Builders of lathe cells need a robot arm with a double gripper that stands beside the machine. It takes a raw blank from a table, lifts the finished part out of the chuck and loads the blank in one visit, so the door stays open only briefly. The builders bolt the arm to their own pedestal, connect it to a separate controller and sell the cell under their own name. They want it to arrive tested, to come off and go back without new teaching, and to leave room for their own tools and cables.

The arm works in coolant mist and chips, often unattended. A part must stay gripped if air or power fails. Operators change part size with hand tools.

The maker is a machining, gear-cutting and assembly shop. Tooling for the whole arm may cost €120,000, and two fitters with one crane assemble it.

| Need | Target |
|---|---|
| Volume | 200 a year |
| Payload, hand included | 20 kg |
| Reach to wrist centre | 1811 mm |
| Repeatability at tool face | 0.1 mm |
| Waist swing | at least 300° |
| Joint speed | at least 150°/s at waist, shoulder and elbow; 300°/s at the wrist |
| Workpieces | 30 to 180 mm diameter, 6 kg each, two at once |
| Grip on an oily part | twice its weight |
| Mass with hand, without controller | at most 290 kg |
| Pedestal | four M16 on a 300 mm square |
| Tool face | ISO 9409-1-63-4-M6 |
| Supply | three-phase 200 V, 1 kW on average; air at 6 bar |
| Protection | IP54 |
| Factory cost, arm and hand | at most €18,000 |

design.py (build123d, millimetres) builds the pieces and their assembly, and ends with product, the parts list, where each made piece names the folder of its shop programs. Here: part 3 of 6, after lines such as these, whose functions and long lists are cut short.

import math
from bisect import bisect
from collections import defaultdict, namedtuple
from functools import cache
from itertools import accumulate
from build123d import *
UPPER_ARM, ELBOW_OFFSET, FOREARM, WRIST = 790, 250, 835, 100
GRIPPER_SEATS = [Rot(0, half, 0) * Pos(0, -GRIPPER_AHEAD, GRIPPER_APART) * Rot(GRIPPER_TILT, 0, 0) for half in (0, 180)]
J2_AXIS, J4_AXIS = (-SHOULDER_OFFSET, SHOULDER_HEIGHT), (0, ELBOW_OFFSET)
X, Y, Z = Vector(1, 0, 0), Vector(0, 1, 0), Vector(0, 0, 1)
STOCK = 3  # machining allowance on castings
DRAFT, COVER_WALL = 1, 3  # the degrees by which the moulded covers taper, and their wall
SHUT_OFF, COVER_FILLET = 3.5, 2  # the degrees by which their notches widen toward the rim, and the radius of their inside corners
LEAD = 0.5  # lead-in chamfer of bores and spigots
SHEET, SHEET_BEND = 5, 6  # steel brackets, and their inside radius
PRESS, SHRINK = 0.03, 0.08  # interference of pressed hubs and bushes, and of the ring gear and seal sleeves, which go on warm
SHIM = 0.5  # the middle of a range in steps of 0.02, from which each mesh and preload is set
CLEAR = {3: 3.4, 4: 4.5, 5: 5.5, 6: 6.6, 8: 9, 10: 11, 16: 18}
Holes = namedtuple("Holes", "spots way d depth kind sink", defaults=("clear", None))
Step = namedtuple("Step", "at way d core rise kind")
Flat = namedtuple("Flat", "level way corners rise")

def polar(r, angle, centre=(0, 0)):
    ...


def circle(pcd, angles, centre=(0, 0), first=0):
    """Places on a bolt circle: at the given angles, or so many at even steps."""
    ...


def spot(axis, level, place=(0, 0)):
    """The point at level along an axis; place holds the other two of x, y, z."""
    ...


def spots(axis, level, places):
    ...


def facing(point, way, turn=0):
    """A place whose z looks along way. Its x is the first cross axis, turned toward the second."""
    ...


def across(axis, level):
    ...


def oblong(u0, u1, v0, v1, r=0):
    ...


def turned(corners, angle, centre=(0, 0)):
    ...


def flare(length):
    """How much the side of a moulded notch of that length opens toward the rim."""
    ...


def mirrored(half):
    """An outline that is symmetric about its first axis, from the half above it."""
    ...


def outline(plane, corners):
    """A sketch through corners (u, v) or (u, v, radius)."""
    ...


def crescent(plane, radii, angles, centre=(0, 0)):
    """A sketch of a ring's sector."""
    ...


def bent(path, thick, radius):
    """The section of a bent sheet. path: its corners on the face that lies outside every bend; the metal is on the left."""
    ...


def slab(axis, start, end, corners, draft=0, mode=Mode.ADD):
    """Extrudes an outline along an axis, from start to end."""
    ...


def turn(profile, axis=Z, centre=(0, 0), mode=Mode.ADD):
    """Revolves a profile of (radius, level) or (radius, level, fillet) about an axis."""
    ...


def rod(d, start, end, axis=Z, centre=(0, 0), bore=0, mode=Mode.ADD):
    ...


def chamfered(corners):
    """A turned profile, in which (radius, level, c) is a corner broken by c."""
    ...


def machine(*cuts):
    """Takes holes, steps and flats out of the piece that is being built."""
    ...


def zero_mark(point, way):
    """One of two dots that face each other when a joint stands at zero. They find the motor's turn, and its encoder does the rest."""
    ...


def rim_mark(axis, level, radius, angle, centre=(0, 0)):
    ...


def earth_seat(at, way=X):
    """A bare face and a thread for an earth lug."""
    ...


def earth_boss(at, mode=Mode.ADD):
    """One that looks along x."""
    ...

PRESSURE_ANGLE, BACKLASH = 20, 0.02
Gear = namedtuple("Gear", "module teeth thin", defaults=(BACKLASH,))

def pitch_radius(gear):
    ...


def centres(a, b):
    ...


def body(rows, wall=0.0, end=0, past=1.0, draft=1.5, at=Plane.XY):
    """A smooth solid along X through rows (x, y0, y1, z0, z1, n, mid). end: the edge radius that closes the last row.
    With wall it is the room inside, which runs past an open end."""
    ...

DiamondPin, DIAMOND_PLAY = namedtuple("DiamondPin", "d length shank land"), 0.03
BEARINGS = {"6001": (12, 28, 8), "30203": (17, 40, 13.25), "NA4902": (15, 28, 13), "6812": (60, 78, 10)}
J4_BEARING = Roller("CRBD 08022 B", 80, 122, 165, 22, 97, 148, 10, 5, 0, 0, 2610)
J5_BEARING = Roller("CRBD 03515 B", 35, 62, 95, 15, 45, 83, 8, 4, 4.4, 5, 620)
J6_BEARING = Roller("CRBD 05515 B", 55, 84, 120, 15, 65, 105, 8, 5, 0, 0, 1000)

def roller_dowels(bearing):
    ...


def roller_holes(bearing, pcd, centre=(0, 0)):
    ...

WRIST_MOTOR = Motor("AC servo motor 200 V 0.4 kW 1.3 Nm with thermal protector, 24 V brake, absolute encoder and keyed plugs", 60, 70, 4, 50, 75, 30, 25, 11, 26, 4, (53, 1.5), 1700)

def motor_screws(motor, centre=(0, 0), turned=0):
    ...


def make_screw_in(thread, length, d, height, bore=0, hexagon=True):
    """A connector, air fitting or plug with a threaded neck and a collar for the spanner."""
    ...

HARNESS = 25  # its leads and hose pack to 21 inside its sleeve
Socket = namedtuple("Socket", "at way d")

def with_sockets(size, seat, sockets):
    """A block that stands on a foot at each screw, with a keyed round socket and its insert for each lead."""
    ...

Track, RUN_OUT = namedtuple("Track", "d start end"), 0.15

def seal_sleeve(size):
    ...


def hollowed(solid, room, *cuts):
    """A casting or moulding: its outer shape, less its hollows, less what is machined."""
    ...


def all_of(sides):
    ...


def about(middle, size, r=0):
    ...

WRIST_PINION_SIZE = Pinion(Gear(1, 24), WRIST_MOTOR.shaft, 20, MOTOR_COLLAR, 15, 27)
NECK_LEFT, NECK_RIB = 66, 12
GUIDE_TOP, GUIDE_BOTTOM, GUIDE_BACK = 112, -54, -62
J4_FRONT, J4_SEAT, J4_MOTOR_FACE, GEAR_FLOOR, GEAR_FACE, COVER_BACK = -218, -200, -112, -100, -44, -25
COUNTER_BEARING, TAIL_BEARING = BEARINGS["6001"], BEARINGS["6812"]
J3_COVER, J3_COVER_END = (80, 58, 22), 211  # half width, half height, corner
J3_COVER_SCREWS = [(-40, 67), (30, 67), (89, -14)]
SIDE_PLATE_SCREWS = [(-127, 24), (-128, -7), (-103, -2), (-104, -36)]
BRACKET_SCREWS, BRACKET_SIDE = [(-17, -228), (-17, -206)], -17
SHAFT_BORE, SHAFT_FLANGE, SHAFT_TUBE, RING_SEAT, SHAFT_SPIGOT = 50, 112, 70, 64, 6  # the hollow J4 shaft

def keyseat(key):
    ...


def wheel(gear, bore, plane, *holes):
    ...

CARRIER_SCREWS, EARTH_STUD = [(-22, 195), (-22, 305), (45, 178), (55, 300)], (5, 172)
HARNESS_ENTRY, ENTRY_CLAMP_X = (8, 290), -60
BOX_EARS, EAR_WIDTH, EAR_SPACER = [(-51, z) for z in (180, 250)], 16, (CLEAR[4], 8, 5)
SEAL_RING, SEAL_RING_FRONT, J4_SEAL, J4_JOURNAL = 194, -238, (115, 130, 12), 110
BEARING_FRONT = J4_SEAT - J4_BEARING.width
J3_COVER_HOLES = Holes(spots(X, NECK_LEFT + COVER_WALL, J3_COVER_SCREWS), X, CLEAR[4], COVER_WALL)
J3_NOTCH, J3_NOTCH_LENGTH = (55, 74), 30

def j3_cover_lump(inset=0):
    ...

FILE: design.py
def j3_cover_notch():
    """The way out for the motor's leads."""
    (near, far), length = J3_NOTCH, J3_NOTCH_LENGTH
    with BuildPart() as notch:
        slab(Z, J3_COVER[1] - 25, J3_COVER[1] + 5, [(NECK_LEFT, near), (NECK_LEFT + length, near + flare(length), 7), (NECK_LEFT + length, far - flare(length), 7), (NECK_LEFT, far)])
    return notch.part


def j3_cover_room():
    with BuildPart() as room:
        add(j3_cover_lump(COVER_WALL))
        add(j3_cover_notch())
        for at in J3_COVER_SCREWS:
            rod(J3_COVER_HOLES.d, NECK_LEFT, NECK_LEFT + COVER_WALL + 1, X, at)
    return room.part


def make_j3_motor_cover():
    return hollowed(j3_cover_lump(), j3_cover_room())


SIDE_PLATE_THICK = 8  # it stiffens the open channel under the forearm
SIDE_PLATE_OUTLINE = [(-137, 36, 6), (-140, -18, 8), (-104, -58, 12), (-98, -82, 11), (-72, -80, 11), (-76, -58, 8), (-88, -40, 20), (-94, 8, 30), (-112, 36, 8)]
SIDE_PLATE_HOLES = Holes(spots(Z, SIDE_PLATE_THICK, SIDE_PLATE_SCREWS), Z, CLEAR[5], SIDE_PLATE_THICK, "countersunk")


def make_side_plate():
    with BuildPart() as plate:
        slab(Z, 0, SIDE_PLATE_THICK, SIDE_PLATE_OUTLINE)
        machine(SIDE_PLATE_HOLES)
    return plate.part


BRACKET_WIDTH, BRACKET_PATH, TOOL_CLAMP_AT = 24, [(-196, GUIDE_TOP), (-254, GUIDE_TOP), (-274, GUIDE_TOP - 20), (-274, 60)], 73
BRACKET_HOLES = [Holes(spots(Z, GUIDE_TOP - SHEET, BRACKET_SCREWS), -Z, CLEAR[5], SHEET), Holes([Vector(BRACKET_SIDE, BRACKET_PATH[-1][0], TOOL_CLAMP_AT)], -Y, 4, SHEET, "tapped through")]


def make_clamp_bracket():
    with BuildPart() as bracket:
        slab(X, BRACKET_SIDE - BRACKET_WIDTH / 2, BRACKET_SIDE + BRACKET_WIDTH / 2, bent(BRACKET_PATH, SHEET, SHEET_BEND))
        machine(*BRACKET_HOLES)
    return bracket.part


TOOL_CLAMP_GRIP = 21  # a bought clamp for a user's tool cable


def make_tool_clamp():
    """Stands on z = 0, with the cable's eye along x, its knob toward y and its release pin on top."""
    with BuildPart() as clamp:
        slab(Z, 0, TOOL_CLAMP_GRIP, [(-26, -16, 13), (12, -16, 3), (12, 10, 4), (3, 17), (3, 26, 2), (-21, 26, 2), (-26, 6, 13)])
        turn([(0, 25), (13, 25, 2), (13, 29), (11, 29), (11, 37, 4), (0, 37)], Y, (-9, 12))
        turn([(0, TOOL_CLAMP_GRIP), (6, TOOL_CLAMP_GRIP), (6, TOOL_CLAMP_GRIP + 12, 2), (0, TOOL_CLAMP_GRIP + 12)], Z, (-14, 1))
        rod(10, -25, 13, X, (15, 11), mode=Mode.SUBTRACT)
        machine(Holes([Vector(0, 0, TOOL_CLAMP_GRIP)], Z, CLEAR[4], TOOL_CLAMP_GRIP))
    return clamp.part


# The valve box behind the elbow
BOX_X, BOX_BACK, BOX_Z, BOX_CORNER, BOX_EDGE = (-42, 90), 196, (108, 330), 26, 9
BOX_PLATE, GASKET, GASKET_SQUEEZE, GASKET_WIDTH = 2, 3, 1, 4.5
CARRIER_Z, CARRIER_RIGHT, CARRIER_FRONT, CARRIER_BACK = (122, 316), -34, COVER_BACK + BOX_PLATE, 184
CARRIER_SIDE = BOX_X[1] - COVER_WALL
BOX_SCREWS = [(171, 144), (16, 134), (16, 232)]
VALVE_SIZE, VALVE_AT = (76, 48, 36, 4, 66), (118, 168)
JUNCTION_SIZE, JUNCTION_AT = (120, 66, 46, 4, 108), (23, 255)
BOARD_SIZE, BOARD_AT, BOARD_STANDOFF, BOARD_THICK = (76, 50), (126, 276), 8, 1.6
BOARD_HOLES = [(u * (BOARD_SIZE[0] / 2 - 4.5), v * (BOARD_SIZE[1] / 2 - 4.5)) for u in (-1, 1) for v in (-1, 1)]
EXHAUST_AT = (-18, 132)  # the valves' exhaust is piped to a silencer outside the box
SLEEVE, SPACER_STUD = (SHAFT_BORE + 4, SHAFT_BORE - 2, SHEET - 1), 4
CARRIER_HOLES = [
    Holes(spots(Y, CARRIER_FRONT + SHEET, CARRIER_SCREWS), Y, CLEAR[5], SHEET),
    Holes([spot(Y, CARRIER_FRONT + SHEET, J4_AXIS)], Y, SLEEVE[0], SHEET),
    Holes([spot(Y, CARRIER_FRONT + SHEET, EARTH_STUD)], Y, CLEAR[5], SHEET),
    Holes(spots(X, CARRIER_SIDE, BOX_SCREWS + circle(VALVE_SIZE[4], 2, VALVE_AT) + circle(JUNCTION_SIZE[4], 2, JUNCTION_AT, 90)), X, 4, SHEET, "tapped through"),
    Holes(spots(X, CARRIER_SIDE, [(BOARD_AT[0] + u, BOARD_AT[1] + v) for u, v in BOARD_HOLES]), X, 3, SHEET, "tapped through"),
    Holes([spot(Y, CARRIER_FRONT + SHEET, EXHAUST_AT)], Y, 10, SHEET, "tapped through"),
]
CARRIER_PATH, CARRIER_CORNER = [(CARRIER_RIGHT, CARRIER_FRONT), (CARRIER_SIDE, CARRIER_FRONT), (CARRIER_SIDE, CARRIER_BACK)], 16

# The box stands turned by its draft, so that its left wall lies flat on the carrier; its rim slants by as much, to lie flat on the gasket.
BOX_WIDTH, BOX_DEPTH, BOX_RIM = BOX_X[1] - BOX_X[0], BOX_BACK - CARRIER_FRONT, CARRIER_FRONT + GASKET - GASKET_SQUEEZE
RIM_SLANT = (BOX_WIDTH - 4) * math.tan(math.radians(DRAFT))
BOX_SEAT = Pos(BOX_X[1], BOX_RIM - RIM_SLANT, 0) * Rot(0, 0, -DRAFT)


def in_box(point):
    return (BOX_SEAT.inverse() * Pos(point)).position


BOX_HOLES = Holes([in_box(point) for point in spots(X, BOX_X[1], BOX_SCREWS)], Vector(*polar(1, DRAFT)), CLEAR[4], COVER_WALL)
BOX_PLATE_OUTLINE = oblong(*BOX_X, *BOX_Z, 3)
GASKET_OPENING = oblong(BOX_X[0] + GASKET_WIDTH, BOX_X[1] - GASKET_WIDTH, BOX_Z[0] + GASKET_WIDTH, BOX_Z[1] - GASKET_WIDTH, 2)
BOX_PLATE_HOLES = [Holes([spot(Z, BOX_PLATE, (point.X, point.Z)) for point in holes.spots], Z, holes.d, BOX_PLATE) for holes in CARRIER_HOLES[:3]] + [Holes([spot(Z, BOX_PLATE, EXHAUST_AT)], Z, CLEAR[10], BOX_PLATE)]
EAR_UNDER = COVER_BACK + EAR_SPACER[2]
EAR_HOLES = Holes([in_box(point) for point in spots(Y, EAR_UNDER + COVER_WALL, BOX_EARS)], Vector(*polar(1, 90 + DRAFT)), CLEAR[4], COVER_WALL)

# The junction block is the harness's own end: the cores enter by an M32 gland and are wired straight to a keyed socket for each lead, size M17 for power and M12 for signals.
GLAND, GLAND_HEXAGON, GLAND_NUT = (32, 26), (41, 8), 34  # its thread and height; across the corners and high; its nut
JUNCTION_X, JUNCTION_REAR, JUNCTION_BOTTOM = CARRIER_SIDE - SHEET - JUNCTION_SIZE[2], JUNCTION_AT[0] + JUNCTION_SIZE[1] / 2, JUNCTION_AT[1] - JUNCTION_SIZE[0] / 2
JUNCTION_PLACE = facing(spot(X, CARRIER_SIDE - SHEET, JUNCTION_AT), -X, 90)
JUNCTION = {
    **{name: Socket(spot(Z, JUNCTION_BOTTOM, at), -Z, d) for name, at, d in (("J3 power", (70, 44), 17), ("J3 encoder", (48, 44), 12), ("J4 power", (70, 4), 17), ("J4 encoder", (48, 4), 12))},
    **{name: Socket(spot(Y, JUNCTION_REAR, (56, z)), Y, d) for name, z, d in (("J5 power", 262, 17), ("J6 power", 238, 17), ("J5 encoder", 284, 12), ("J6 encoder", 216, 12), ("hand", 304, 12))},
    **{name: Socket(spot(X, JUNCTION_X, at), -X, 6) for name, at in (("elbow earth", (4, 204)), ("forearm earth", (46, 280)))},
}
FLOOR_LEADS = {"J3 power": (65, 58, 7), "J3 encoder": (63, 44, 5), "J4 encoder": (63, 26, 4), "J4 power": (65, 12, 6)}  # where they leave the box, and how thick


def make_junction_block():
    mouth = JUNCTION_X - GLAND[1]
    with BuildPart() as block:
        add(with_sockets(JUNCTION_SIZE, JUNCTION_PLACE, JUNCTION.values()))
        slab(X, JUNCTION_X, JUNCTION_X - GLAND_HEXAGON[1], circle(GLAND_HEXAGON[0], 6, HARNESS_ENTRY, 30))
        turn([(0, JUNCTION_X), (GLAND_NUT / 2, JUNCTION_X), (GLAND_NUT / 2, mouth, 4), (0, mouth)], X, HARNESS_ENTRY)
        rod(HARNESS, mouth, JUNCTION_X, X, HARNESS_ENTRY, mode=Mode.SUBTRACT)
    return block.part


AIR_INLET, SILENCER = (10, 8, 13, 20, 6), (8, 16)


def make_silencer():
    """A bulkhead push-in fitting with a nose of sintered bronze."""
    (d, length), end = SILENCER, -AIR_INLET[1]
    with BuildPart() as silencer:
        add(make_screw_in(*AIR_INLET))
        turn([(d / 2 - 1.5, end), (d / 2, end), (d / 2, end - length, 2), (0, end - length), (0, end - length + 1.5), (d / 2 - 1.5, end - length + 1.5)])
    return silencer.part


def make_box_plate():
    with BuildPart() as plate:
        slab(Z, 0, BOX_PLATE, BOX_PLATE_OUTLINE)
        machine(*BOX_PLATE_HOLES)
    return plate.part


def make_box_gasket():
    with BuildPart() as gasket:
        slab(Z, 0, GASKET, BOX_PLATE_OUTLINE)
        slab(Z, 0, GASKET, GASKET_OPENING, mode=Mode.SUBTRACT)
    return gasket.part


def make_valve_carrier():
    with BuildPart() as carrier:
        slab(Z, *CARRIER_Z, bent(CARRIER_PATH, SHEET, SHEET_BEND))
        fillet(carrier.edges().filter_by(Axis.X).group_by(Axis.Y)[-1], CARRIER_CORNER)
        machine(*CARRIER_HOLES)
    return carrier.part


def box_ears(level, lap=0):
    """The ears, from the mould's parting up to a level of the elbow's frame; they reach so far into the wall."""
    with BuildPart() as ears:
        for at in EAR_HOLES.spots:
            tip, root, half = at.X - EAR_WIDTH / 2, lap - BOX_WIDTH, EAR_WIDTH / 2
            slab(Y, 0, 2 * COVER_WALL, [(tip, at.Z - half, half - 1), (root, at.Z - half), (root, at.Z + half), (tip, at.Z + half, half - 1)], draft=DRAFT)
        split(bisect_by=Plane(in_box(spot(Y, level)), z_dir=EAR_HOLES.way), keep=Keep.BOTTOM)
    return ears.part


@cache
def box_lump(inset=0):
    with BuildPart() as lump:
        slab(Y, 0, BOX_DEPTH - inset, oblong(inset - BOX_WIDTH, -inset, BOX_Z[0] + inset, BOX_Z[1] - inset), draft=DRAFT)
        fillet(lump.edges().filter_by(Axis.X).group_by(Axis.Y)[-1], BOX_CORNER - inset)
        sides = lump.faces().sort_by(Axis.X)
        fillet([e for side in (sides[0], sides[-1]) for e in side.edges() if e.center().Y > 1], BOX_EDGE - inset)
        if not inset:
            add(box_ears(EAR_UNDER + COVER_WALL, 1))
    return lump.part


def harness_notch(lap=0):
    end, half, level = in_box(spot(X, BOX_X[0], HARNESS_ENTRY)).Y + HARNESS / 2 + 3 + lap, HARNESS / 2 + 3 + lap, HARNESS_ENTRY[1]
    return [(0, level - half - flare(end)), (end, level - half, half - 1), (end, level + half, half - 1), (0, level + half + flare(end))]


def lead_notch(lap=0):
    right, left, end = -36 - lap, -18 + lap, 92 + lap
    return [(right - flare(end), 0), (left + flare(end), 0), (left, end, 8 + lap), (right, end, 8 + lap)]


def rim_slant(mode=Mode.ADD):
    slab(Z, BOX_Z[0] - 5, BOX_Z[1] + 5, [(4 - BOX_WIDTH, 0), (0, 0), (0, RIM_SLANT)], mode=mode)


def box_notches():
    """Those for the harness and for the leads."""
    with BuildPart() as harness:
        slab(X, -BOX_WIDTH - 5, 10 - BOX_WIDTH, harness_notch())
    with BuildPart() as leads:
        slab(Z, BOX_Z[0] - 8, BOX_Z[0] + 10, lead_notch())
    return harness.part, leads.part


def box_room():
    """The inside, the slant of the rim, the room under the ears, and the notches."""
    with BuildPart() as room:
        add(box_lump(COVER_WALL))
        rim_slant()
        add(box_ears(EAR_UNDER))
        add(box_notches())
    return room.part


@cache
def make_valve_box():
    return hollowed(box_lump(), box_room(), BOX_HOLES, EAR_HOLES)


def slide_in_grommet(axis, start, end, corners, leads):
    """A split rubber block that is grooved for the wall and fills its notch."""
    with BuildPart() as grommet:
        slab(axis, start, end, corners)
        rim_slant(Mode.SUBTRACT)
        add(make_valve_box(), mode=Mode.SUBTRACT)
        for at, d in leads:
            rod(d, start, end, axis, at, mode=Mode.SUBTRACT)
    return grommet.part


def make_harness_grommet():
    at = in_box(spot(X, BOX_X[0], HARNESS_ENTRY))
    return slide_in_grommet(X, -BOX_WIDTH - 1, COVER_WALL + 2.5 - BOX_WIDTH, harness_notch(2), [((at.Y, at.Z), HARNESS)])


def make_floor_grommet():
    leads = [(tuple(in_box(Vector(x, y, 0)))[:2], d) for x, y, d in FLOOR_LEADS.values()]
    return slide_in_grommet(Z, BOX_Z[0] - 1.5, BOX_Z[0] + COVER_WALL + 3.5, lead_notch(2), leads)


def make_valve_board():
    with BuildPart() as board:
        slab(Z, 0, BOARD_THICK, oblong(-BOARD_SIZE[0] / 2, BOARD_SIZE[0] / 2, -BOARD_SIZE[1] / 2, BOARD_SIZE[1] / 2))
        machine(Holes(spots(Z, BOARD_THICK, BOARD_HOLES), Z, 3.2, BOARD_THICK))
    return board.part


SPACER_THREAD = Holes([Vector(0, 0, BOARD_STANDOFF)], Z, 3, 5.5, "tapped through")


def make_board_spacer():
    with BuildPart() as spacer:
        slab(Z, 0, BOARD_STANDOFF, circle(6.3, 6))
        rod(3, 0, -SPACER_STUD)
        machine(SPACER_THREAD)
    return spacer.part


# ================================================================ forearm
# Rows: along the forearm, half height, inner and outer side, fullness of the inner side.
FORE_PARTING, FORE_WALL, FORE_RIM, FORE_FRONT, WRIST_MOTOR_FACE = 85, 7, 100, -650, -636
FORE_PLANE = Plane((0, 0, 0), x_dir=-Y, z_dir=X)
FORE_ROWS = [(s, -half, half, inner, outer, (3.5, full), FORE_PARTING) for s, half, inner, outer, full in [
    (282, 76, -68, 132, 3.5), (330, 78, -52, 133, 3.5), (400, 78, 4, 133, 5), (470, 78, 27, 133, 8), (560, 77, 28, 132, 8), (620, 76, 28, 131, 8), (-FORE_FRONT + STOCK, 72, 28, 130, 8)]]
FORE_HUB, FORE_SHOULDER, HOSE_WINDOW = 140, SEAL_RING_FRONT - 3, (-450, -335)  # the hoses leave on the inner side
FORE_COVER_SCREWS = [(y, side * 69.5) for y in (-440, -600) for side in (-1, 1)]
# The wrist's two drive lines, each a spur pair and a hypoid set
WRIST_WHEEL, SHAFT_X, SHAFT_Z, MOTOR_Z = Gear(1, 36), 104, 22.5, 31
MOTOR_X = SHAFT_X - math.sqrt(centres(WRIST_WHEEL, WRIST_PINION_SIZE.gear) ** 2 - (MOTOR_Z - SHAFT_Z) ** 2)
WRIST_MOTORS, WRIST_SHAFTS = [(MOTOR_X, side * MOTOR_Z) for side in (1, -1)], [(SHAFT_X, side * SHAFT_Z) for side in (1, -1)]
INNER_BOLTS, OUTER_BOLTS, WRIST_DOWELS = [(39, z) for z in (-46, 0, 46)], [(114, z) for z in (-51, 51)], [(39, z) for z in (-23, 23)]
FRONT_WALL, FORE_EARTH = WRIST_MOTOR_FACE - FORE_FRONT, Vector(42, -478, 0)
# The hoses and the switch lead leave the window in a woven sleeve, which a clamp holds on a pad
HOSE_SLEEVE, HOSE_CLAMP_SIZE, HOSE_CLAMP_AT, HOSE_BOSS = 14, (42, 24, 24, 5, 28), Vector(24, -467, 0), 13
HOSE_CLAMP_HOLES = Holes(spots(X, HOSE_CLAMP_AT.X, circle(HOSE_CLAMP_SIZE[4], 2, (HOSE_CLAMP_AT.Y, 0), 90)), -X, HOSE_CLAMP_SIZE[3], 12, "tapped")

FOREARM_CUTS = {
    "back": [
        Step(spot(Y, BEARING_FRONT + SHAFT_SPIGOT), Y, J4_BEARING.bore + 12, SHAFT_BORE - 4, STOCK + 1, "face"),
        Step(spot(Y, BEARING_FRONT), Y, J4_JOURNAL + 14, J4_BEARING.bore, SHAFT_SPIGOT, "spigot"),
        Step(spot(Y, FORE_SHOULDER), Y, FORE_HUB + 10, J4_JOURNAL, BEARING_FRONT - FORE_SHOULDER, "spigot"),
        Holes(spots(Y, BEARING_FRONT, roller_holes(J4_BEARING, J4_BEARING.inner_pcd)), Y, J4_BEARING.screw, 15, "tapped"),
    ],
    "side": [
        Flat(FORE_RIM, X, oblong(WRIST_MOTOR_FACE, -270, -92, 92, 8.5), 40),
        Flat(MOTOR_X - WRIST_MOTOR.side / 2 - 1, X, oblong(WRIST_MOTOR_FACE, WRIST_MOTOR_FACE + 20, -69.5, 69.5, 8.2), 56),
        Holes(spots(X, FORE_RIM, FORE_COVER_SCREWS), X, 4, 10, "tapped"),
        *earth_seat(FORE_EARTH),
    ],
    "front": [
        Flat(FORE_FRONT, -Y, oblong(16, 142, -84, 84, 11), STOCK + 1),
        *[Step(spot(Y, WRIST_MOTOR_FACE, at), -Y, WRIST_MOTOR.spigot, 0, FRONT_WALL, "bore") for at in WRIST_MOTORS],
        Holes(spots(Y, FORE_FRONT, [p for at in WRIST_MOTORS for p in motor_screws(WRIST_MOTOR, at)]), -Y, WRIST_MOTOR.screw, FRONT_WALL, "tapped through"),
        Holes(spots(Y, FORE_FRONT, OUTER_BOLTS), -Y, CLEAR[6], FRONT_WALL),
        Holes(spots(Y, FORE_FRONT, INNER_BOLTS), -Y, 6, 16, "tapped"),
        Holes(spots(Y, FORE_FRONT, WRIST_DOWELS), -Y, 6, 10, "reamed"),
    ],
    "jig": [rim_mark(Y, FORE_SHOULDER - 5, FORE_HUB / 2, 180), HOSE_CLAMP_HOLES],
}
J4_SLEEVE_SIZE = (J4_JOURNAL, J4_SEAL, FORE_SHOULDER, BEARING_FRONT - 0.3)  # hardened and ground


def make_j4_seal_sleeve():
    return seal_sleeve(J4_SLEEVE_SIZE)


@cache
def forearm_skin(wall=0):
    return body(FORE_ROWS, wall, past=-wall, at=FORE_PLANE)


@cache
def forearm_room():
    front = WRIST_MOTOR_FACE + STOCK
    with BuildPart() as room:
        add(forearm_skin(FORE_WALL))
        slab(Y, front, FORE_FRONT - 10, oblong(0, 150, -90, 90), mode=Mode.SUBTRACT)
        slab(Y, front + 12, front - 1, oblong(0, 45, -90, 90), mode=Mode.SUBTRACT)  # bolt bosses
        earth_boss(FORE_EARTH, Mode.SUBTRACT)
        for at in HOSE_CLAMP_HOLES.spots:
            rod(HOSE_BOSS, at.X, at.X + HOSE_CLAMP_HOLES.depth + 7, X, (at.Y, at.Z), mode=Mode.SUBTRACT)
        for y, z in FORE_COVER_SCREWS:
            slab(X, 70, 140, oblong(y - 9, y + 9, math.copysign(MOTOR_Z + 32, z), z * 1.3, 4), mode=Mode.SUBTRACT)
        turn([(0, -200), (SHAFT_BORE / 2, -200), (SHAFT_BORE / 2, -250), (48, -285), (48, -296), (0, -296)], Y)
        slab(X, -70, 60, oblong(*HOSE_WINDOW, -22, 22, 18))
    return room.part


@cache
def forearm_solid():
    journal = J4_JOURNAL / 2 + STOCK
    with BuildPart() as forearm:
        add(forearm_skin())
        slab(X, HOSE_CLAMP_AT.X + FORE_WALL, HOSE_CLAMP_AT.X, about((HOSE_CLAMP_AT.Y, 0), (HOSE_CLAMP_SIZE[1] + 4, HOSE_CLAMP_SIZE[0] + 4), 4), draft=2)
        slab(X, FORE_RIM + STOCK, 150, oblong(WRIST_MOTOR_FACE + STOCK, -270, -90, 90), mode=Mode.SUBTRACT)
        turn([(0, BEARING_FRONT + SHAFT_SPIGOT + STOCK), (J4_BEARING.bore / 2 + STOCK, BEARING_FRONT + SHAFT_SPIGOT + STOCK), (J4_BEARING.bore / 2 + STOCK, BEARING_FRONT + STOCK), (journal, BEARING_FRONT + STOCK),
              (journal, FORE_SHOULDER + STOCK), (FORE_HUB / 2, FORE_SHOULDER + STOCK), (FORE_HUB / 2, -262), (FORE_HUB / 2 - 6, -284), (0, -284)], Y)
    return forearm.part


def make_forearm():
    return hollowed(forearm_solid(), forearm_room(), *all_of(FOREARM_CUTS))


FORE_COVER_HOLES = Holes(spots(X, FORE_RIM + COVER_WALL, FORE_COVER_SCREWS), X, CLEAR[4], COVER_WALL)


@cache
def fore_cover_lump(inset=0):
    """Each screw sits in a notch; the front end is open."""
    back, front, lean = -FORE_ROWS[0][0] - 0.5 - inset, WRIST_MOTOR_FACE + 1.5 - inset, 50 * math.tan(math.radians(DRAFT))
    with BuildPart() as lump:
        add(forearm_skin(inset))
        slab(Z, -90, 90, [(FORE_RIM, back), (FORE_RIM + 50, back - lean), (FORE_RIM + 50, front + lean), (FORE_RIM, front)], mode=Mode.INTERSECT)
        if inset:
            fillet(lump.faces().sort_by(Axis.Y)[-1].edges().filter_by(GeomType.LINE, reverse=True), COVER_FILLET)
        for y, z in FORE_COVER_SCREWS:
            half = 4.5 + 0.8 * inset
            slab(X, FORE_RIM + COVER_WALL - inset, 140, oblong(y - half, y + half, z - math.copysign(half, z), z * 1.4, half - 0.2), draft=-DRAFT, mode=Mode.SUBTRACT)
    return lump.part


def fore_cover_room():
    with BuildPart() as room:
        add(fore_cover_lump(COVER_WALL))
        for at in FORE_COVER_SCREWS:
            rod(FORE_COVER_HOLES.d, FORE_RIM, FORE_RIM + COVER_WALL + 1, X, at)
    return room.part


def make_forearm_cover():
    return hollowed(fore_cover_lump(), fore_cover_room())


# ================================================================ wrist, J5 and J6
HOUSING_BACK, HOUSING_INNER, HOUSING_RIM, WRIST_COVER_THICK, HOUSING_FLANGE = FOREARM + FORE_FRONT, 64, 128, 4, 16
HOUSING_HALF, HOUSING_NOSE, COVER_END = 61, -62, 142
BOLT_SEAT, BOLT_SEAT_FOOT = HOUSING_BACK - HOUSING_FLANGE, 46  # a milled strip under the heads of the inner bolts
J5_SEAT, J5_SEAL, J5_JOURNAL, RING_ROOM = 72, (60, 72, 8), 55, 102
J5_BEARING_TOP = J5_SEAT + J5_BEARING.width
# Each pinion shaft runs in two tapered rollers, face to face, preloaded by a shim under the retainer.
# J5's thrust is 1.8 kN at the allowed 44 Nm and 4.8 kN at the peak; a 30203 has C 23 and C0 19 kN.
SHAFT_BEARING, FRONT_BEARING, SPUR_FLOOR = BEARINGS["30203"], 58, 157
REAR_BEARING, PRELOAD_SHIM = SPUR_FLOOR - SHIM - SHAFT_BEARING[2], (28, SHAFT_BEARING[1], SHIM)
SPUR_PLANE = (FOREARM + WRIST_MOTOR_FACE - WRIST_PINION_SIZE.end, FOREARM + WRIST_MOTOR_FACE - WRIST_PINION_SIZE.teeth)
SPUR_ROOM = mirrored([(60, 49, 12), (96, 49, 12), (125.5, 38.5, 17)])
RETAINER_SCREWS = [(SHAFT_X + 15, 0), (SHAFT_X - 15, 0), (SHAFT_X - 18, 42), (SHAFT_X - 18, -42)]
WRIST_COVER_SCREWS = [(y, side * z) for y, z in ((-47, 36), (16, 56), (70, 56), (122, 56)) for side in (-1, 1)]
HOUSING_NOSE_OUTLINE = [(HOUSING_NOSE, 27, 10), (HOUSING_NOSE + 24, HOUSING_HALF, 10)]
WRIST_COVER_OUTLINE = mirrored([*HOUSING_NOSE_OUTLINE, (COVER_END - 10, HOUSING_HALF, 5), (COVER_END - 0.5, HOUSING_HALF - 10, 5)])

HOUSING_CUTS = {
    "side": [
        Flat(HOUSING_RIM, X, oblong(HOUSING_NOSE - 14, COVER_END, -78, 78, 11), 12),
        Step(spot(X, J5_BEARING_TOP), X, RING_ROOM, J5_BEARING.outside - 8, STOCK + 1, "pocket"),
        Step(spot(X, J5_SEAT), X, J5_BEARING.outside, J5_SEAL[1] - 2 * STOCK, J5_BEARING.width, "bore"),
        Step(spot(X, HOUSING_INNER), X, J5_SEAL[1], J5_SEAL[1] - 2 * STOCK, J5_SEAT - HOUSING_INNER, "bore"),
        Holes(spots(X, J5_SEAT, roller_holes(J5_BEARING, J5_BEARING.outer_pcd)), X, J5_BEARING.screw, J5_SEAT - HOUSING_INNER, "tapped through"),
        Holes(spots(X, HOUSING_RIM, WRIST_COVER_SCREWS), X, 4, 10, "tapped"),
    ],
    "inner side": [Flat(BOLT_SEAT_FOOT, -X, oblong(BOLT_SEAT - 22, BOLT_SEAT, -80, 80, 10.5), 18)],
    "back": [
        Flat(HOUSING_BACK, Y, oblong(20, 142, -78, 78, 11), STOCK + 1),
        Flat(SPUR_FLOOR, Y, SPUR_ROOM, HOUSING_BACK - SPUR_FLOOR),
        Holes(spots(Y, SPUR_FLOOR, WRIST_SHAFTS), Y, SHAFT_BEARING[1], SPUR_FLOOR - FRONT_BEARING, "bored"),
        Holes(spots(Y, FRONT_BEARING, WRIST_SHAFTS), Y, SHAFT_BEARING[1] - 6, 8, "flat"),
        Holes(spots(Y, SPUR_FLOOR, RETAINER_SCREWS), Y, 5, 11, "tapped"),
        Holes(spots(Y, HOUSING_BACK, INNER_BOLTS), Y, CLEAR[6], HOUSING_FLANGE),
        Holes(spots(Y, HOUSING_BACK, OUTER_BOLTS), Y, 6, 18, "tapped"),
        Holes(spots(Y, HOUSING_BACK, WRIST_DOWELS), Y, 6.03, 8, "reamed"),
    ],
    # Grease enters at the spur pairs, passes the bearings and the hypoids, and leaves below the J5 axis
    "under": [Holes([Vector(84, 177, -65)], -Z, 6, 16, "tapped through", (12, 3)), Holes([Vector(108, -6, 2 - HOUSING_HALF)], -Z, 6, 10, "tapped through", (12, 3))],
    "marks": [zero_mark(Vector(HOUSING_INNER + 4, 0, 1 - HOUSING_HALF), -Z)],
}


@cache
def housing_rooms():
    inner, top = HOUSING_HALF - 10, HOUSING_RIM + 20
    with BuildPart() as rooms:
        slab(X, J5_BEARING_TOP + STOCK, top, mirrored([(-inner - 1, inner, 48), (FRONT_BEARING - 6, inner, 8)]))
        turn([(0, HOUSING_INNER - 10), (J5_SEAL[1] / 2 - STOCK, HOUSING_INNER - 10), (J5_SEAL[1] / 2 - STOCK, J5_SEAT + STOCK), (J5_BEARING.outside / 2 - STOCK, J5_SEAT + STOCK), (J5_BEARING.outside / 2 - STOCK, 100), (0, 100)], X)
        slab(X, HOUSING_INNER + 9, top, oblong(FRONT_BEARING + 15, COVER_END - 8, -inner, inner, 8))
    return rooms.part


@cache
def housing_solid():
    crown = lambda y, inner, outer, half: outline(across(Y, y), mirrored([(inner, half, 6), (outer - 13, half, 10), (outer, 22, 60)]))
    with BuildPart() as housing:
        slab(X, HOUSING_RIM + STOCK, HOUSING_INNER, mirrored([*HOUSING_NOSE_OUTLINE, (COVER_END + 8, HOUSING_HALF)]), draft=1)
        loft([crown(105, HOUSING_INNER + 2, HOUSING_RIM + 1, HOUSING_HALF - 4), crown(HOUSING_BACK - HOUSING_FLANGE, 52, 133, 66), crown(HOUSING_BACK + STOCK, 52, 133.5, 67)], ruled=True)
        slab(Y, HOUSING_BACK + STOCK, BOLT_SEAT - STOCK, oblong(30, 70, -64, 64, 9), draft=1)
        slab(X, HOUSING_INNER + 1, HOUSING_INNER + 12, oblong(HOUSING_NOSE - 5, HOUSING_NOSE + 6, -14, 14, 2))  # lug on the nose
    return housing.part


def make_wrist_housing():
    return hollowed(housing_solid(), housing_rooms(), *all_of(HOUSING_CUTS))


WRIST_COVER_HOLES = Holes(spots(Z, WRIST_COVER_THICK, WRIST_COVER_SCREWS), Z, CLEAR[4], WRIST_COVER_THICK, "countersunk")


def make_wrist_cover():
    with BuildPart() as cover:
        slab(Z, 0, WRIST_COVER_THICK, WRIST_COVER_OUTLINE)
        machine(WRIST_COVER_HOLES)
    return cover.part


WHEEL_SEAT, PINION_COLLAR = 12, 23
WHEEL_KEY = (WHEEL_SEAT, sum(SPUR_PLANE) / 2, 8)
WRIST_WHEEL_SIZE = (WRIST_WHEEL, WHEEL_SEAT, SPUR_PLANE)


def make_wrist_wheel():
    return wheel(*WRIST_WHEEL_SIZE)


RETAINER_OUTLINE, RETAINER = mirrored([(80, 47.5, 5), (95.5, 47.5, 10), (124.5, 37.5, 16)]), 6
RETAINER_HOLES = [Holes(spots(Z, RETAINER, RETAINER_SCREWS), Z, CLEAR[5], RETAINER), Holes(spots(Z, RETAINER, WRIST_SHAFTS), Z, PRELOAD_SHIM[0], RETAINER)]


def make_bearing_retainer():
    with BuildPart() as plate:
        slab(Z, 0, RETAINER, RETAINER_OUTLINE)
        machine(*RETAINER_HOLES)
    return plate.part


# Bought high-ratio hypoid sets, hardened and lapped in pairs. Each pinion is one piece with its shaft, and a shim under each ring sets the mesh
# They are drawn as their pitch surfaces, without teeth
Hypoid = namedtuple("Hypoid", "ratio inner outer face neck")  # the ring's radii and pitch plane, and the pinion's diameter behind its teeth
RING_FACE, RING_WEB, SPIGOT_END, SHANK_START = 97.5, 91, 89, 47
RING_CLEAR, RING_HUB = 1, 17  # the large ring clears the end of the wrist body's spigot, so that it lies on its shim alone
J5_HYPOID, J6_HYPOID = Hypoid(45, 37, 48, RING_FACE - 1, 14.9), Hypoid(10, 25.5, 33.5, RING_FACE, 12)
J5_RING_BACK = J5_BEARING_TOP + SHIM
J5_RING_HOLES = Holes(spots(Z, RING_WEB, roller_holes(J5_BEARING, J5_BEARING.inner_pcd)), Z, CLEAR[4], RING_WEB - J5_RING_BACK, "countersunk")
# Two diamond pins, pressed into the wrist body, carry J5's torque to it from the ring through the bearing: 2.7 kN each at the peak.
J5_DOWEL, DOWEL_PRESS = DiamondPin(J5_BEARING.dowel, 28, 9, 1.8), 0.02
# The bevel pinion's ball bearing is held by a circlip of its own; the spacer under it is lapped to leave no end play. The small ring stands on a shim on that bearing.
BEVEL_SHIM, BEVEL_TAIL_TOP = (12, 18, SHIM), SPIGOT_END - 3.5
BEVEL_TAIL_AT, J6_RING_BACK = BEVEL_TAIL_TOP - COUNTER_BEARING[2], BEVEL_TAIL_TOP + SHIM
CIRCLIP, CIRCLIP_GROOVE = (COUNTER_BEARING[1], 1.2), (29.4, 1.3)  # DIN 472
CIRCLIP_SEAT = Step(spot(X, BEVEL_TAIL_TOP + CIRCLIP[1] - CIRCLIP_GROOVE[1]), X, CIRCLIP_GROOVE[0], 0, CIRCLIP_GROOVE[1], "pocket")
# The small ring is pressed onto a spline DIN 5480 12 x 0.8 x 13, whose flanks bear 35 MPa at the peak and have no play.
# The spline runs on past the ring's back and the shaft ends short of its face, so that the screw clamps ring and bearing with any shims. Its flanks are drawn straight
SPLINE, SPLINE_ANGLE, SPLINE_PRESS, SPLINE_SPAN = Gear(0.8, 13), 30, 0.02, (BEVEL_TAIL_TOP - 1, RING_FACE - 1)


def make_j5_ring():
    (_, inner, outer, face, _), pilot, recess = J5_HYPOID, J5_BEARING.bore / 2 + 0.02, SPIGOT_END + RING_CLEAR
    with BuildPart() as ring:
        turn([(pilot - 2, recess), (pilot, recess), (pilot, J5_RING_BACK), (outer, J5_RING_BACK), (outer, face), (inner, face), (inner - 1, RING_WEB), (pilot - 2, RING_WEB)])
        machine(J5_RING_HOLES, Holes(spots(Z, RING_WEB, roller_dowels(J5_BEARING)), Z, J5_DOWEL.d, RING_WEB - J5_RING_BACK))
    return ring.part


def splined(hub):
    """The outline of the spline's shaft, or of the hole in its hub."""
    middle = BEVEL_SHIM[0] / 2 - 0.55 * SPLINE.module
    root, tip = (middle + (height + 0.1 * hub) * SPLINE.module for height in (-0.55, 0.45))
    half = lambda r: (math.pi * SPLINE.module / 2 - SPLINE_PRESS * hub) / 2 - (r - middle) * math.tan(math.radians(SPLINE_ANGLE))
    tooth = [(root, -half(root)), (tip, -half(tip)), (tip, half(tip)), (root, half(root))]
    return [corner for k in range(SPLINE.teeth) for corner in turned(tooth, 360 * k / SPLINE.teeth)]


def make_j6_ring():
    _, inner, outer, face, _ = J6_HYPOID
    with BuildPart() as ring:
        turn([(0, J6_RING_BACK), (RING_HUB / 2, J6_RING_BACK), (RING_HUB / 2, RING_WEB + 0.5), (outer, RING_WEB + 0.5), (outer, face), (inner, face), (inner - 1, face - 2), (11, face - 2), (10, face), (0, face)])
        slab(Z, J6_RING_BACK, face, splined(hub=True), mode=Mode.SUBTRACT)
    return ring.part


def make_circlip():
    """As it lies in its groove, with the gap and its two eyes toward +x."""
    r, thick = CIRCLIP_GROOVE[0] / 2, CIRCLIP[1]
    with BuildPart() as clip:
        extrude(crescent(Plane.XY, (r - 2.5, r), (18, 342)), thick)
        for side in (-1, 1):
            extrude(crescent(Plane.XY, (r - 4.5, r), sorted((18 * side, 38 * side))), thick, dir=Z)
        machine(Holes(spots(Z, thick, circle(2 * r - 5, (-28, 28))), Z, 2, thick))
    return clip.part


def make_hypoid_pinion(hypoid):
    """J5's shank bends with 150 MPa at the peak, and the root of its teeth with 270."""
    tip, heel = (math.sqrt(r * r - SHAFT_Z ** 2) for r in (hypoid.inner, hypoid.outer))
    head, journal, seat, collar = SHAFT_X - hypoid.face - 0.03, SHAFT_BEARING[0] / 2, (WHEEL_SEAT + PRESS) / 2, FRONT_BEARING + SHAFT_BEARING[2]
    with BuildPart() as gear:
        turn(chamfered([
            (0, tip), (head, tip, LEAD), (head, heel), (hypoid.neck / 2, heel + 1), (hypoid.neck / 2, SHANK_START - 1), (journal, SHANK_START + 3), (journal, collar), (PINION_COLLAR / 2, collar, LEAD),
            (PINION_COLLAR / 2, REAR_BEARING, LEAD), (journal, REAR_BEARING), (journal, SPUR_PLANE[0], LEAD), (seat, SPUR_PLANE[0]), (seat, SPUR_PLANE[1], LEAD), (0, SPUR_PLANE[1])]))
        keyseat(WHEEL_KEY)
    return gear.part


def shim_size(bearing):
    """Bore, outside and holes of the shim on a crossed-roller bearing's inner ring."""
    places = [(CLEAR[bearing.screw], roller_holes(bearing, bearing.inner_pcd)), (bearing.dowel + 0.5, roller_dowels(bearing))]
    return bearing.bore + 0.5, bearing.inner_pcd + 11, [Holes(spots(Z, SHIM, at), Z, d, SHIM) for d, at in places if at]


def shim(bearing):
    bore, outside, holes = shim_size(bearing)
    with BuildPart() as ring:
        rod(outside, 0, SHIM, bore=bore)
        machine(*holes)
    return ring.part


def make_j5_ring_shim():
    return shim(J5_BEARING)


def make_crown_shim():
    return shim(J6_BEARING)


# Bought straight bevel pair, module 2, stub teeth, ground; each cone's apex is the origin
# A shim behind each gear sets the mesh to 0.03 of backlash, which is 2.3 arcmin at the flange.
CROWN, BEVEL_PINION, BEVEL_FACE, BEVEL_PLAY = Gear(2, 45), Gear(2, 15), 14, 0.015
CONE = math.hypot(pitch_radius(CROWN), pitch_radius(BEVEL_PINION))
J6_SEAT, BODY_BACK, BODY_ROOM, BODY_SHOULDER = 60, 34, 95, 62
BEVEL_BEARING, BEVEL_BEARING_AT = BEARINGS["NA4902"], 54
CROWN_BACK = J6_SEAT - SHIM
CROWN_HOLES = Holes(spots(Z, CROWN_BACK, roller_holes(J6_BEARING, J6_BEARING.inner_pcd)), Z, 5, 12, "tapped")
BEVEL_HOLE = Holes([spot(Z, SPLINE_SPAN[1])], Z, 5, 12, "tapped")
FLANGE_TUBE, FLANGE_BORE = 42, 34


def on_cone(gear, height, scale=1):
    """Radius and level of a point that stands so high over the pitch circle, on the back cone."""
    sine = pitch_radius(gear) / CONE
    cosine = math.sqrt(1 - sine * sine)
    return scale * (CONE * sine + height * cosine), scale * (CONE * cosine - height * sine)


def cut_bevel_teeth(gear):
    """Leaves a tooth on +x."""
    virtual = Gear(gear.module, gear.teeth * CONE / on_cone(gear, 0)[1])
    pitch, base = pitch_radius(virtual), pitch_radius(virtual) * math.cos(math.radians(PRESSURE_ANGLE))
    involute = lambda r: math.tan(a := math.acos(min(base / r, 1))) - a
    half = lambda h: (math.pi * gear.module / 2 + BEVEL_PLAY) / (2 * pitch) - involute(pitch) + involute(pitch + h)

    def gap(scale):
        def point(h, side):
            r, z = on_cone(gear, (pitch + h) * math.cos(half(h)) - pitch, scale)
            return r, side * scale * (pitch + h) * math.sin(half(h)), z
        root, top = -1.1 * gear.module, gear.module
        start = max(root, base - pitch)
        heights = [start + (top - start) * (k / 5) ** 1.5 for k in range(6)]
        sides = [Edge.make_spline([point(h, side) for h in heights]) for side in (1, -1)]
        feet = [Edge.make_line(point(root, side), point(start, side)) for side in (1, -1) if start > root]
        return Wire([*sides, *feet, *[Edge.make_line(point(h, 1), point(h, -1)) for h in (root, top)]])

    one = Solid.make_loft([gap(1.06), gap(0.94 - BEVEL_FACE / CONE)], ruled=True)
    with PolarLocations(0, gear.teeth, start_angle=180 / gear.teeth):
        add(one, mode=Mode.SUBTRACT)


def make_crown_gear():
    toe, bore = 1 - BEVEL_FACE / CONE, FLANGE_TUBE / 2 + 0.5
    with BuildPart() as gear:
        turn([(bore, 14), (on_cone(CROWN, -5, toe)[0], 14), on_cone(CROWN, 1.6, toe), on_cone(CROWN, 1.6), on_cone(CROWN, -5), (38, 25), (38, CROWN_BACK), (J6_BEARING.bore / 2, CROWN_BACK), (J6_BEARING.bore / 2, J6_SEAT + 6), (bore, J6_SEAT + 6)])
        cut_bevel_teeth(CROWN)
        machine(CROWN_HOLES)
    return gear.part


def make_bevel_pinion():
    toe, outer = 1 - BEVEL_FACE / CONE, BEVEL_TAIL_AT - SHIM
    with BuildPart() as gear:
        turn([(0, on_cone(BEVEL_PINION, -4, toe)[1]), on_cone(BEVEL_PINION, -4, toe), on_cone(BEVEL_PINION, 1.6, toe), on_cone(BEVEL_PINION, 1.6), on_cone(BEVEL_PINION, -6.3), (9, BEVEL_BEARING_AT),
              (BEVEL_BEARING[0] / 2, BEVEL_BEARING_AT), (BEVEL_BEARING[0] / 2, outer), (6, outer), (6, SPLINE_SPAN[0]), (0, SPLINE_SPAN[0])])
        cut_bevel_teeth(BEVEL_PINION)
        slab(Z, *SPLINE_SPAN, splined(hub=False))
        machine(BEVEL_HOLE)
    return gear.part


SPACER_PROFILE = chamfered([(12, BEVEL_BEARING_AT + BEVEL_BEARING[2], 0.3), (13.97, BEVEL_BEARING_AT + BEVEL_BEARING[2], 0.3), (13.97, BEVEL_TAIL_AT, 0.3), (12, BEVEL_TAIL_AT, 0.3)])


def make_bearing_spacer():
    with BuildPart() as spacer:
        turn(SPACER_PROFILE)
    return spacer.part

TUBE_SEAL, FLANGE_SEAL = (FLANGE_TUBE, 55, 7), (80, 92, 6)
BODY_CUTS = {
    "front": [
        Step(spot(Y, -J6_SEAT), -Y, 134, BODY_ROOM - 4, STOCK + 1, "face"),
        Step(spot(Y, 4 - J6_SEAT), -Y, 134, J6_BEARING.outside - 0.12, 4, "spigot"),
        Holes(spots(Y, -J6_SEAT, roller_holes(J6_BEARING, J6_BEARING.outer_pcd)), -Y, J6_BEARING.screw, 13, "tapped"),
    ],
    "back": [
        Step(spot(Y, BODY_BACK), Y, 80, FLANGE_TUBE, 20, "pocket"),
        Step(spot(Y, BODY_BACK - TUBE_SEAL[2]), Y, TUBE_SEAL[1], FLANGE_TUBE + 2, TUBE_SEAL[2], "bore"),
    ],
    "hub": [
        Step(spot(X, SPIGOT_END), X, 46, 0, STOCK + 1, "face"),
        Step(spot(X, J5_SEAT), X, 66, J5_BEARING.bore, SPIGOT_END - J5_SEAT, "spigot"),
        Step(spot(X, BODY_SHOULDER), X, 116, J5_JOURNAL, J5_SEAT - BODY_SHOULDER, "spigot"),
        Holes([spot(X, SPIGOT_END)], X, BEVEL_BEARING[1], SPIGOT_END - BEVEL_BEARING_AT, "bored"),
        Holes([spot(X, BEVEL_BEARING_AT)], X, BEVEL_BEARING[1] - 4, 5, "flat"),
        Holes(spots(X, J5_SEAT, roller_holes(J5_BEARING, J5_BEARING.inner_pcd)), X, J5_BEARING.screw, 12, "tapped"),
        Holes(spots(X, J5_SEAT, roller_dowels(J5_BEARING)), X, J5_DOWEL.d - DOWEL_PRESS, J5_DOWEL.shank, "reamed"),
    ],
    # Grease for the bevel pair goes in underneath and out at the far side
    "under": [Holes([Vector(0, -30, -57)], -Z, 6, 10, "tapped through", (12, 6))],
    "far side": [Holes([Vector(-55, -6, 0)], -X, 6, 8, "tapped through", (12, 4))],
    "marks": [zero_mark(Vector(BODY_SHOULDER - 4, 0, -52.3), -Z)],
}
J5_SLEEVE_SIZE = (J5_JOURNAL, J5_SEAL, BODY_SHOULDER, J5_SEAT - 0.3)  # hardened and ground


def make_j5_seal_sleeve():
    return seal_sleeve(J5_SLEEVE_SIZE)


@cache
def body_room():
    with BuildPart() as room:
        turn([(0, -J6_SEAT - 10), (BODY_ROOM / 2, -J6_SEAT - 10), (BODY_ROOM / 2, 10, 14), (FLANGE_TUBE / 2 + 2, 23), (FLANGE_TUBE / 2 + 2, BODY_BACK + 10), (0, BODY_BACK + 10)], Y)
        turn([(0, 20), (22, 20), (21, BEVEL_BEARING_AT - 4, 3), (0, BEVEL_BEARING_AT - 4)], X)
    return room.part


@cache
def body_solid():
    with BuildPart() as wrist:
        turn([(0, -J6_SEAT - STOCK), (62, -J6_SEAT - STOCK), (62, -38, 30), (57, -14, 40), (56, 16, 22), (36, BODY_BACK + STOCK), (0, BODY_BACK + STOCK)], Y)
        turn([(0, 10), (34, 10), (53, 44, 8), (52, BODY_SHOULDER + STOCK), (J5_JOURNAL / 2 + STOCK, BODY_SHOULDER + STOCK), (J5_JOURNAL / 2 + STOCK, J5_SEAT + STOCK), (J5_BEARING.bore / 2 + STOCK, J5_SEAT + STOCK),
              (J5_BEARING.bore / 2 + STOCK, SPIGOT_END + STOCK), (0, SPIGOT_END + STOCK)], X)
    return wrist.part


def make_wrist_body():
    return hollowed(body_solid(), body_room(), *all_of(BODY_CUTS), CIRCLIP_SEAT)


# Front cap and tool flange: z runs forward from the wrist centre.
J6_BEARING_FRONT, CAP_FRONT, FRONT_CAP = J6_SEAT + J6_BEARING.width, 84, 126
FRONT_CAP_PROFILE = chamfered([
    (J6_BEARING.outside / 2 + 0.02, J6_SEAT - 3.7, LEAD), (FRONT_CAP / 2, J6_SEAT - 3.7, LEAD), (FRONT_CAP / 2, CAP_FRONT, 2), (FLANGE_SEAL[1] / 2, CAP_FRONT, 0.3), (FLANGE_SEAL[1] / 2, CAP_FRONT - FLANGE_SEAL[2]),
    (FLANGE_SEAL[1] / 2 - 2, CAP_FRONT - FLANGE_SEAL[2]), (FLANGE_SEAL[1] / 2 - 2, J6_BEARING_FRONT), (J6_BEARING.outside / 2 + 0.02, J6_BEARING_FRONT)])
FRONT_CAP_HOLES = Holes(spots(Z, CAP_FRONT - 5.4, roller_holes(J6_BEARING, J6_BEARING.outer_pcd)), Z, CLEAR[5], CAP_FRONT - 5.4 - J6_BEARING_FRONT, sink=(9.5, 5.4))
FRONT_CAP_MARK = zero_mark(spot(Z, CAP_FRONT, polar(FLANGE_SEAL[1] / 2 + 3, 180)), Z)


def make_front_cap():
    with BuildPart() as cap:
        turn(FRONT_CAP_PROFILE)
        machine(FRONT_CAP_HOLES, FRONT_CAP_MARK)
    return cap.part


# The tool face is ISO 9409-1-63-4-M6: bolt circle 63, recess 40 H7, dowel 6 H7, outside 80
TOOL_PCD, TOOL_RECESS, TOOL_RECESS_DEPTH, TOOL_TURN = 63, 40, 6, 20
FLANGE_SPIGOT = 6  # how far it enters the bearing
# Both seals run on tracks that are hardened and plunge-ground, and the flange is nickel-plated against the lathe's coolant
TAIL_TRACK, FLANGE_TRACK = Track(FLANGE_TUBE, -BODY_BACK - 1, TUBE_SEAL[2] - BODY_BACK + 3), Track(FLANGE_SEAL[0], J6_BEARING_FRONT, CAP_FRONT + 1)
FLANGE_PROFILE = chamfered([
    (FLANGE_BORE / 2, TAIL_TRACK.start, 1.5), (FLANGE_TUBE / 2, TAIL_TRACK.start, 1), (FLANGE_TUBE / 2, TAIL_TRACK.end), (FLANGE_TUBE / 2 + RUN_OUT, TAIL_TRACK.end), (FLANGE_TUBE / 2 + RUN_OUT, J6_BEARING_FRONT - FLANGE_SPIGOT),
    (J6_BEARING.bore / 2, J6_BEARING_FRONT - FLANGE_SPIGOT, LEAD), (J6_BEARING.bore / 2, J6_BEARING_FRONT),
    (FLANGE_SEAL[0] / 2, J6_BEARING_FRONT, LEAD), (FLANGE_SEAL[0] / 2, WRIST, 1), (TOOL_RECESS / 2, WRIST, LEAD), (TOOL_RECESS / 2, WRIST - TOOL_RECESS_DEPTH), (FLANGE_BORE / 2, WRIST - TOOL_RECESS_DEPTH, LEAD)])
FLANGE_HOLES = [
    Holes(spots(Z, WRIST - 8, roller_holes(J6_BEARING, J6_BEARING.inner_pcd)), Z, CLEAR[5], WRIST - 8 - J6_BEARING_FRONT, sink=(9.5, 8)),
    Holes(spots(Z, WRIST, circle(TOOL_PCD, 4)), Z, 6, 12, "tapped"),
    Holes(spots(Z, WRIST, circle(TOOL_PCD, [135])), Z, 6, 8, "reamed"),
]
FLANGE_MARK = rim_mark(Z, CAP_FRONT + 3, FLANGE_SEAL[0] / 2, 180 - TOOL_TURN)


def make_tool_flange():
    with BuildPart() as flange:
        turn(FLANGE_PROFILE)
        machine(*FLANGE_HOLES, FLANGE_MARK)
    return flange.part


# ================================================================ hand
GRIPPER, GRIPPER_PCD, GRIPPER_SCREW_ANGLES, JAW_ANGLES = 90, 74, (60, 180, 300), (0, 120, 240)
CYLINDER, PISTON_STROKE, JAW_STROKE = 60, 9, 6
CAP_TOP, CAP_SPIGOT, CYLINDER_TOP, PARTITION, JAW_FLOOR, HOUSING_TOP, GRIPPER_TOP, SCREW_SEAT = 5, 10, 28, 33, 35, 52, 56, 32
LOBE, LOBE_WIDTH, JAW_WIDTH, JAW_NECK, WEDGE_ROOM, PISTON_ROD = 58, 36, 16, 10, 50, 12
OPEN_PORT, CLOSE_PORT, AIR_WAY, PORT_RING = (9.5, -14), (-22, -30), 3, (3.5, 1.5)  # the air comes through the adapter
GRIPPER_DOWELS = circle(76, (25, 215))
ADAPTER_HALF, ADAPTER_HORN, ADAPTER_SEAT, ADAPTER_BOSS = 44, 14, 10, 14
FEED_Z, BLOW_Y = 8, -16
FITTING = (5, 4, 8, 12, 4)  # M5 push-in fitting for 4 mm hose
BLOCK_SCREWS, BLOCK_DOWEL, HUB_SCREWS = [(-5, 0)], (-8, 27), [(-22, -20), (-22, 20)]


def on_seat(seat, place, level=0):
    return (seat * Pos(*place, level)).position


def seat_way(seat):
    return (seat * Pos(0, 0, 1)).position - seat.position


def feed_depth(port):
    """How far under the gripper's seat a port meets its feed hole."""
    return (on_seat(GRIPPER_SEATS[0], port).Z - FEED_Z) / seat_way(GRIPPER_SEATS[0]).Z


def feed_end(port):
    return on_seat(GRIPPER_SEATS[0], port, -feed_depth(port)).Y


# A check valve lies across each gripper's closing feed, and keeps the grip when a hose fails; the opening feed runs on to its nose, and unlocks it
CHECK_Y, CHECK_VALVE, CHECK_THREAD, CHECK_COLLAR = feed_end(CLOSE_PORT), (8, 48), (10, 8), (13, 2)
FEEDS = [(side * x, side * FEED_Z, CHECK_Y) for side in (1, -1) for x in (OPEN_PORT[0], -OPEN_PORT[0])] + [(0, 0, BLOW_Y)]


def check_seat(side):
    at, way = Vector(side * (ADAPTER_HALF - CHECK_COLLAR[1]), CHECK_Y, -side * FEED_Z), X * side
    return [Holes([at], way, CHECK_THREAD[0], CHECK_THREAD[1] + 2.5, "tapped", (CHECK_COLLAR[0] + 0.5, CHECK_COLLAR[1])), Holes([at], way, CHECK_VALVE[0], CHECK_VALVE[1] + 6, "reamed")]


def make_check_valve():
    """A cartridge with a neck at its outlet and one at its inlet."""
    (d, length), (thread, threaded), (collar, high) = CHECK_VALVE, CHECK_THREAD, CHECK_COLLAR
    with BuildPart() as valve:
        turn(chamfered([(0, -length), (d / 2, -length, LEAD), (d / 2, -threaded), (thread / 2, -threaded, LEAD), (thread / 2, 0), (collar / 2, 0), (collar / 2, high, 0.3), (0, high)]))
        for x in (CLOSE_PORT[0], -OPEN_PORT[0]):
            rod(d + 1, high - ADAPTER_HALF - x - 2.5, high - ADAPTER_HALF - x + 2.5, bore=d - 2, mode=Mode.SUBTRACT)
        slab(Z, high, -2, circle(5.8, 6), mode=Mode.SUBTRACT)
    return valve.part


RIDGE, BRIM = (on_seat(GRIPPER_SEATS[0], (0, side * (GRIPPER / 2 + 1))) for side in (-1, 1))
ADAPTER_SIDE = mirrored([(RIDGE.Y, RIDGE.Z), (BRIM.Y, BRIM.Z), (ADAPTER_HORN, BRIM.Z + BRIM.Y - ADAPTER_HORN), (ADAPTER_HORN, 43), (TOOL_RECESS_DEPTH - 1, 43)])
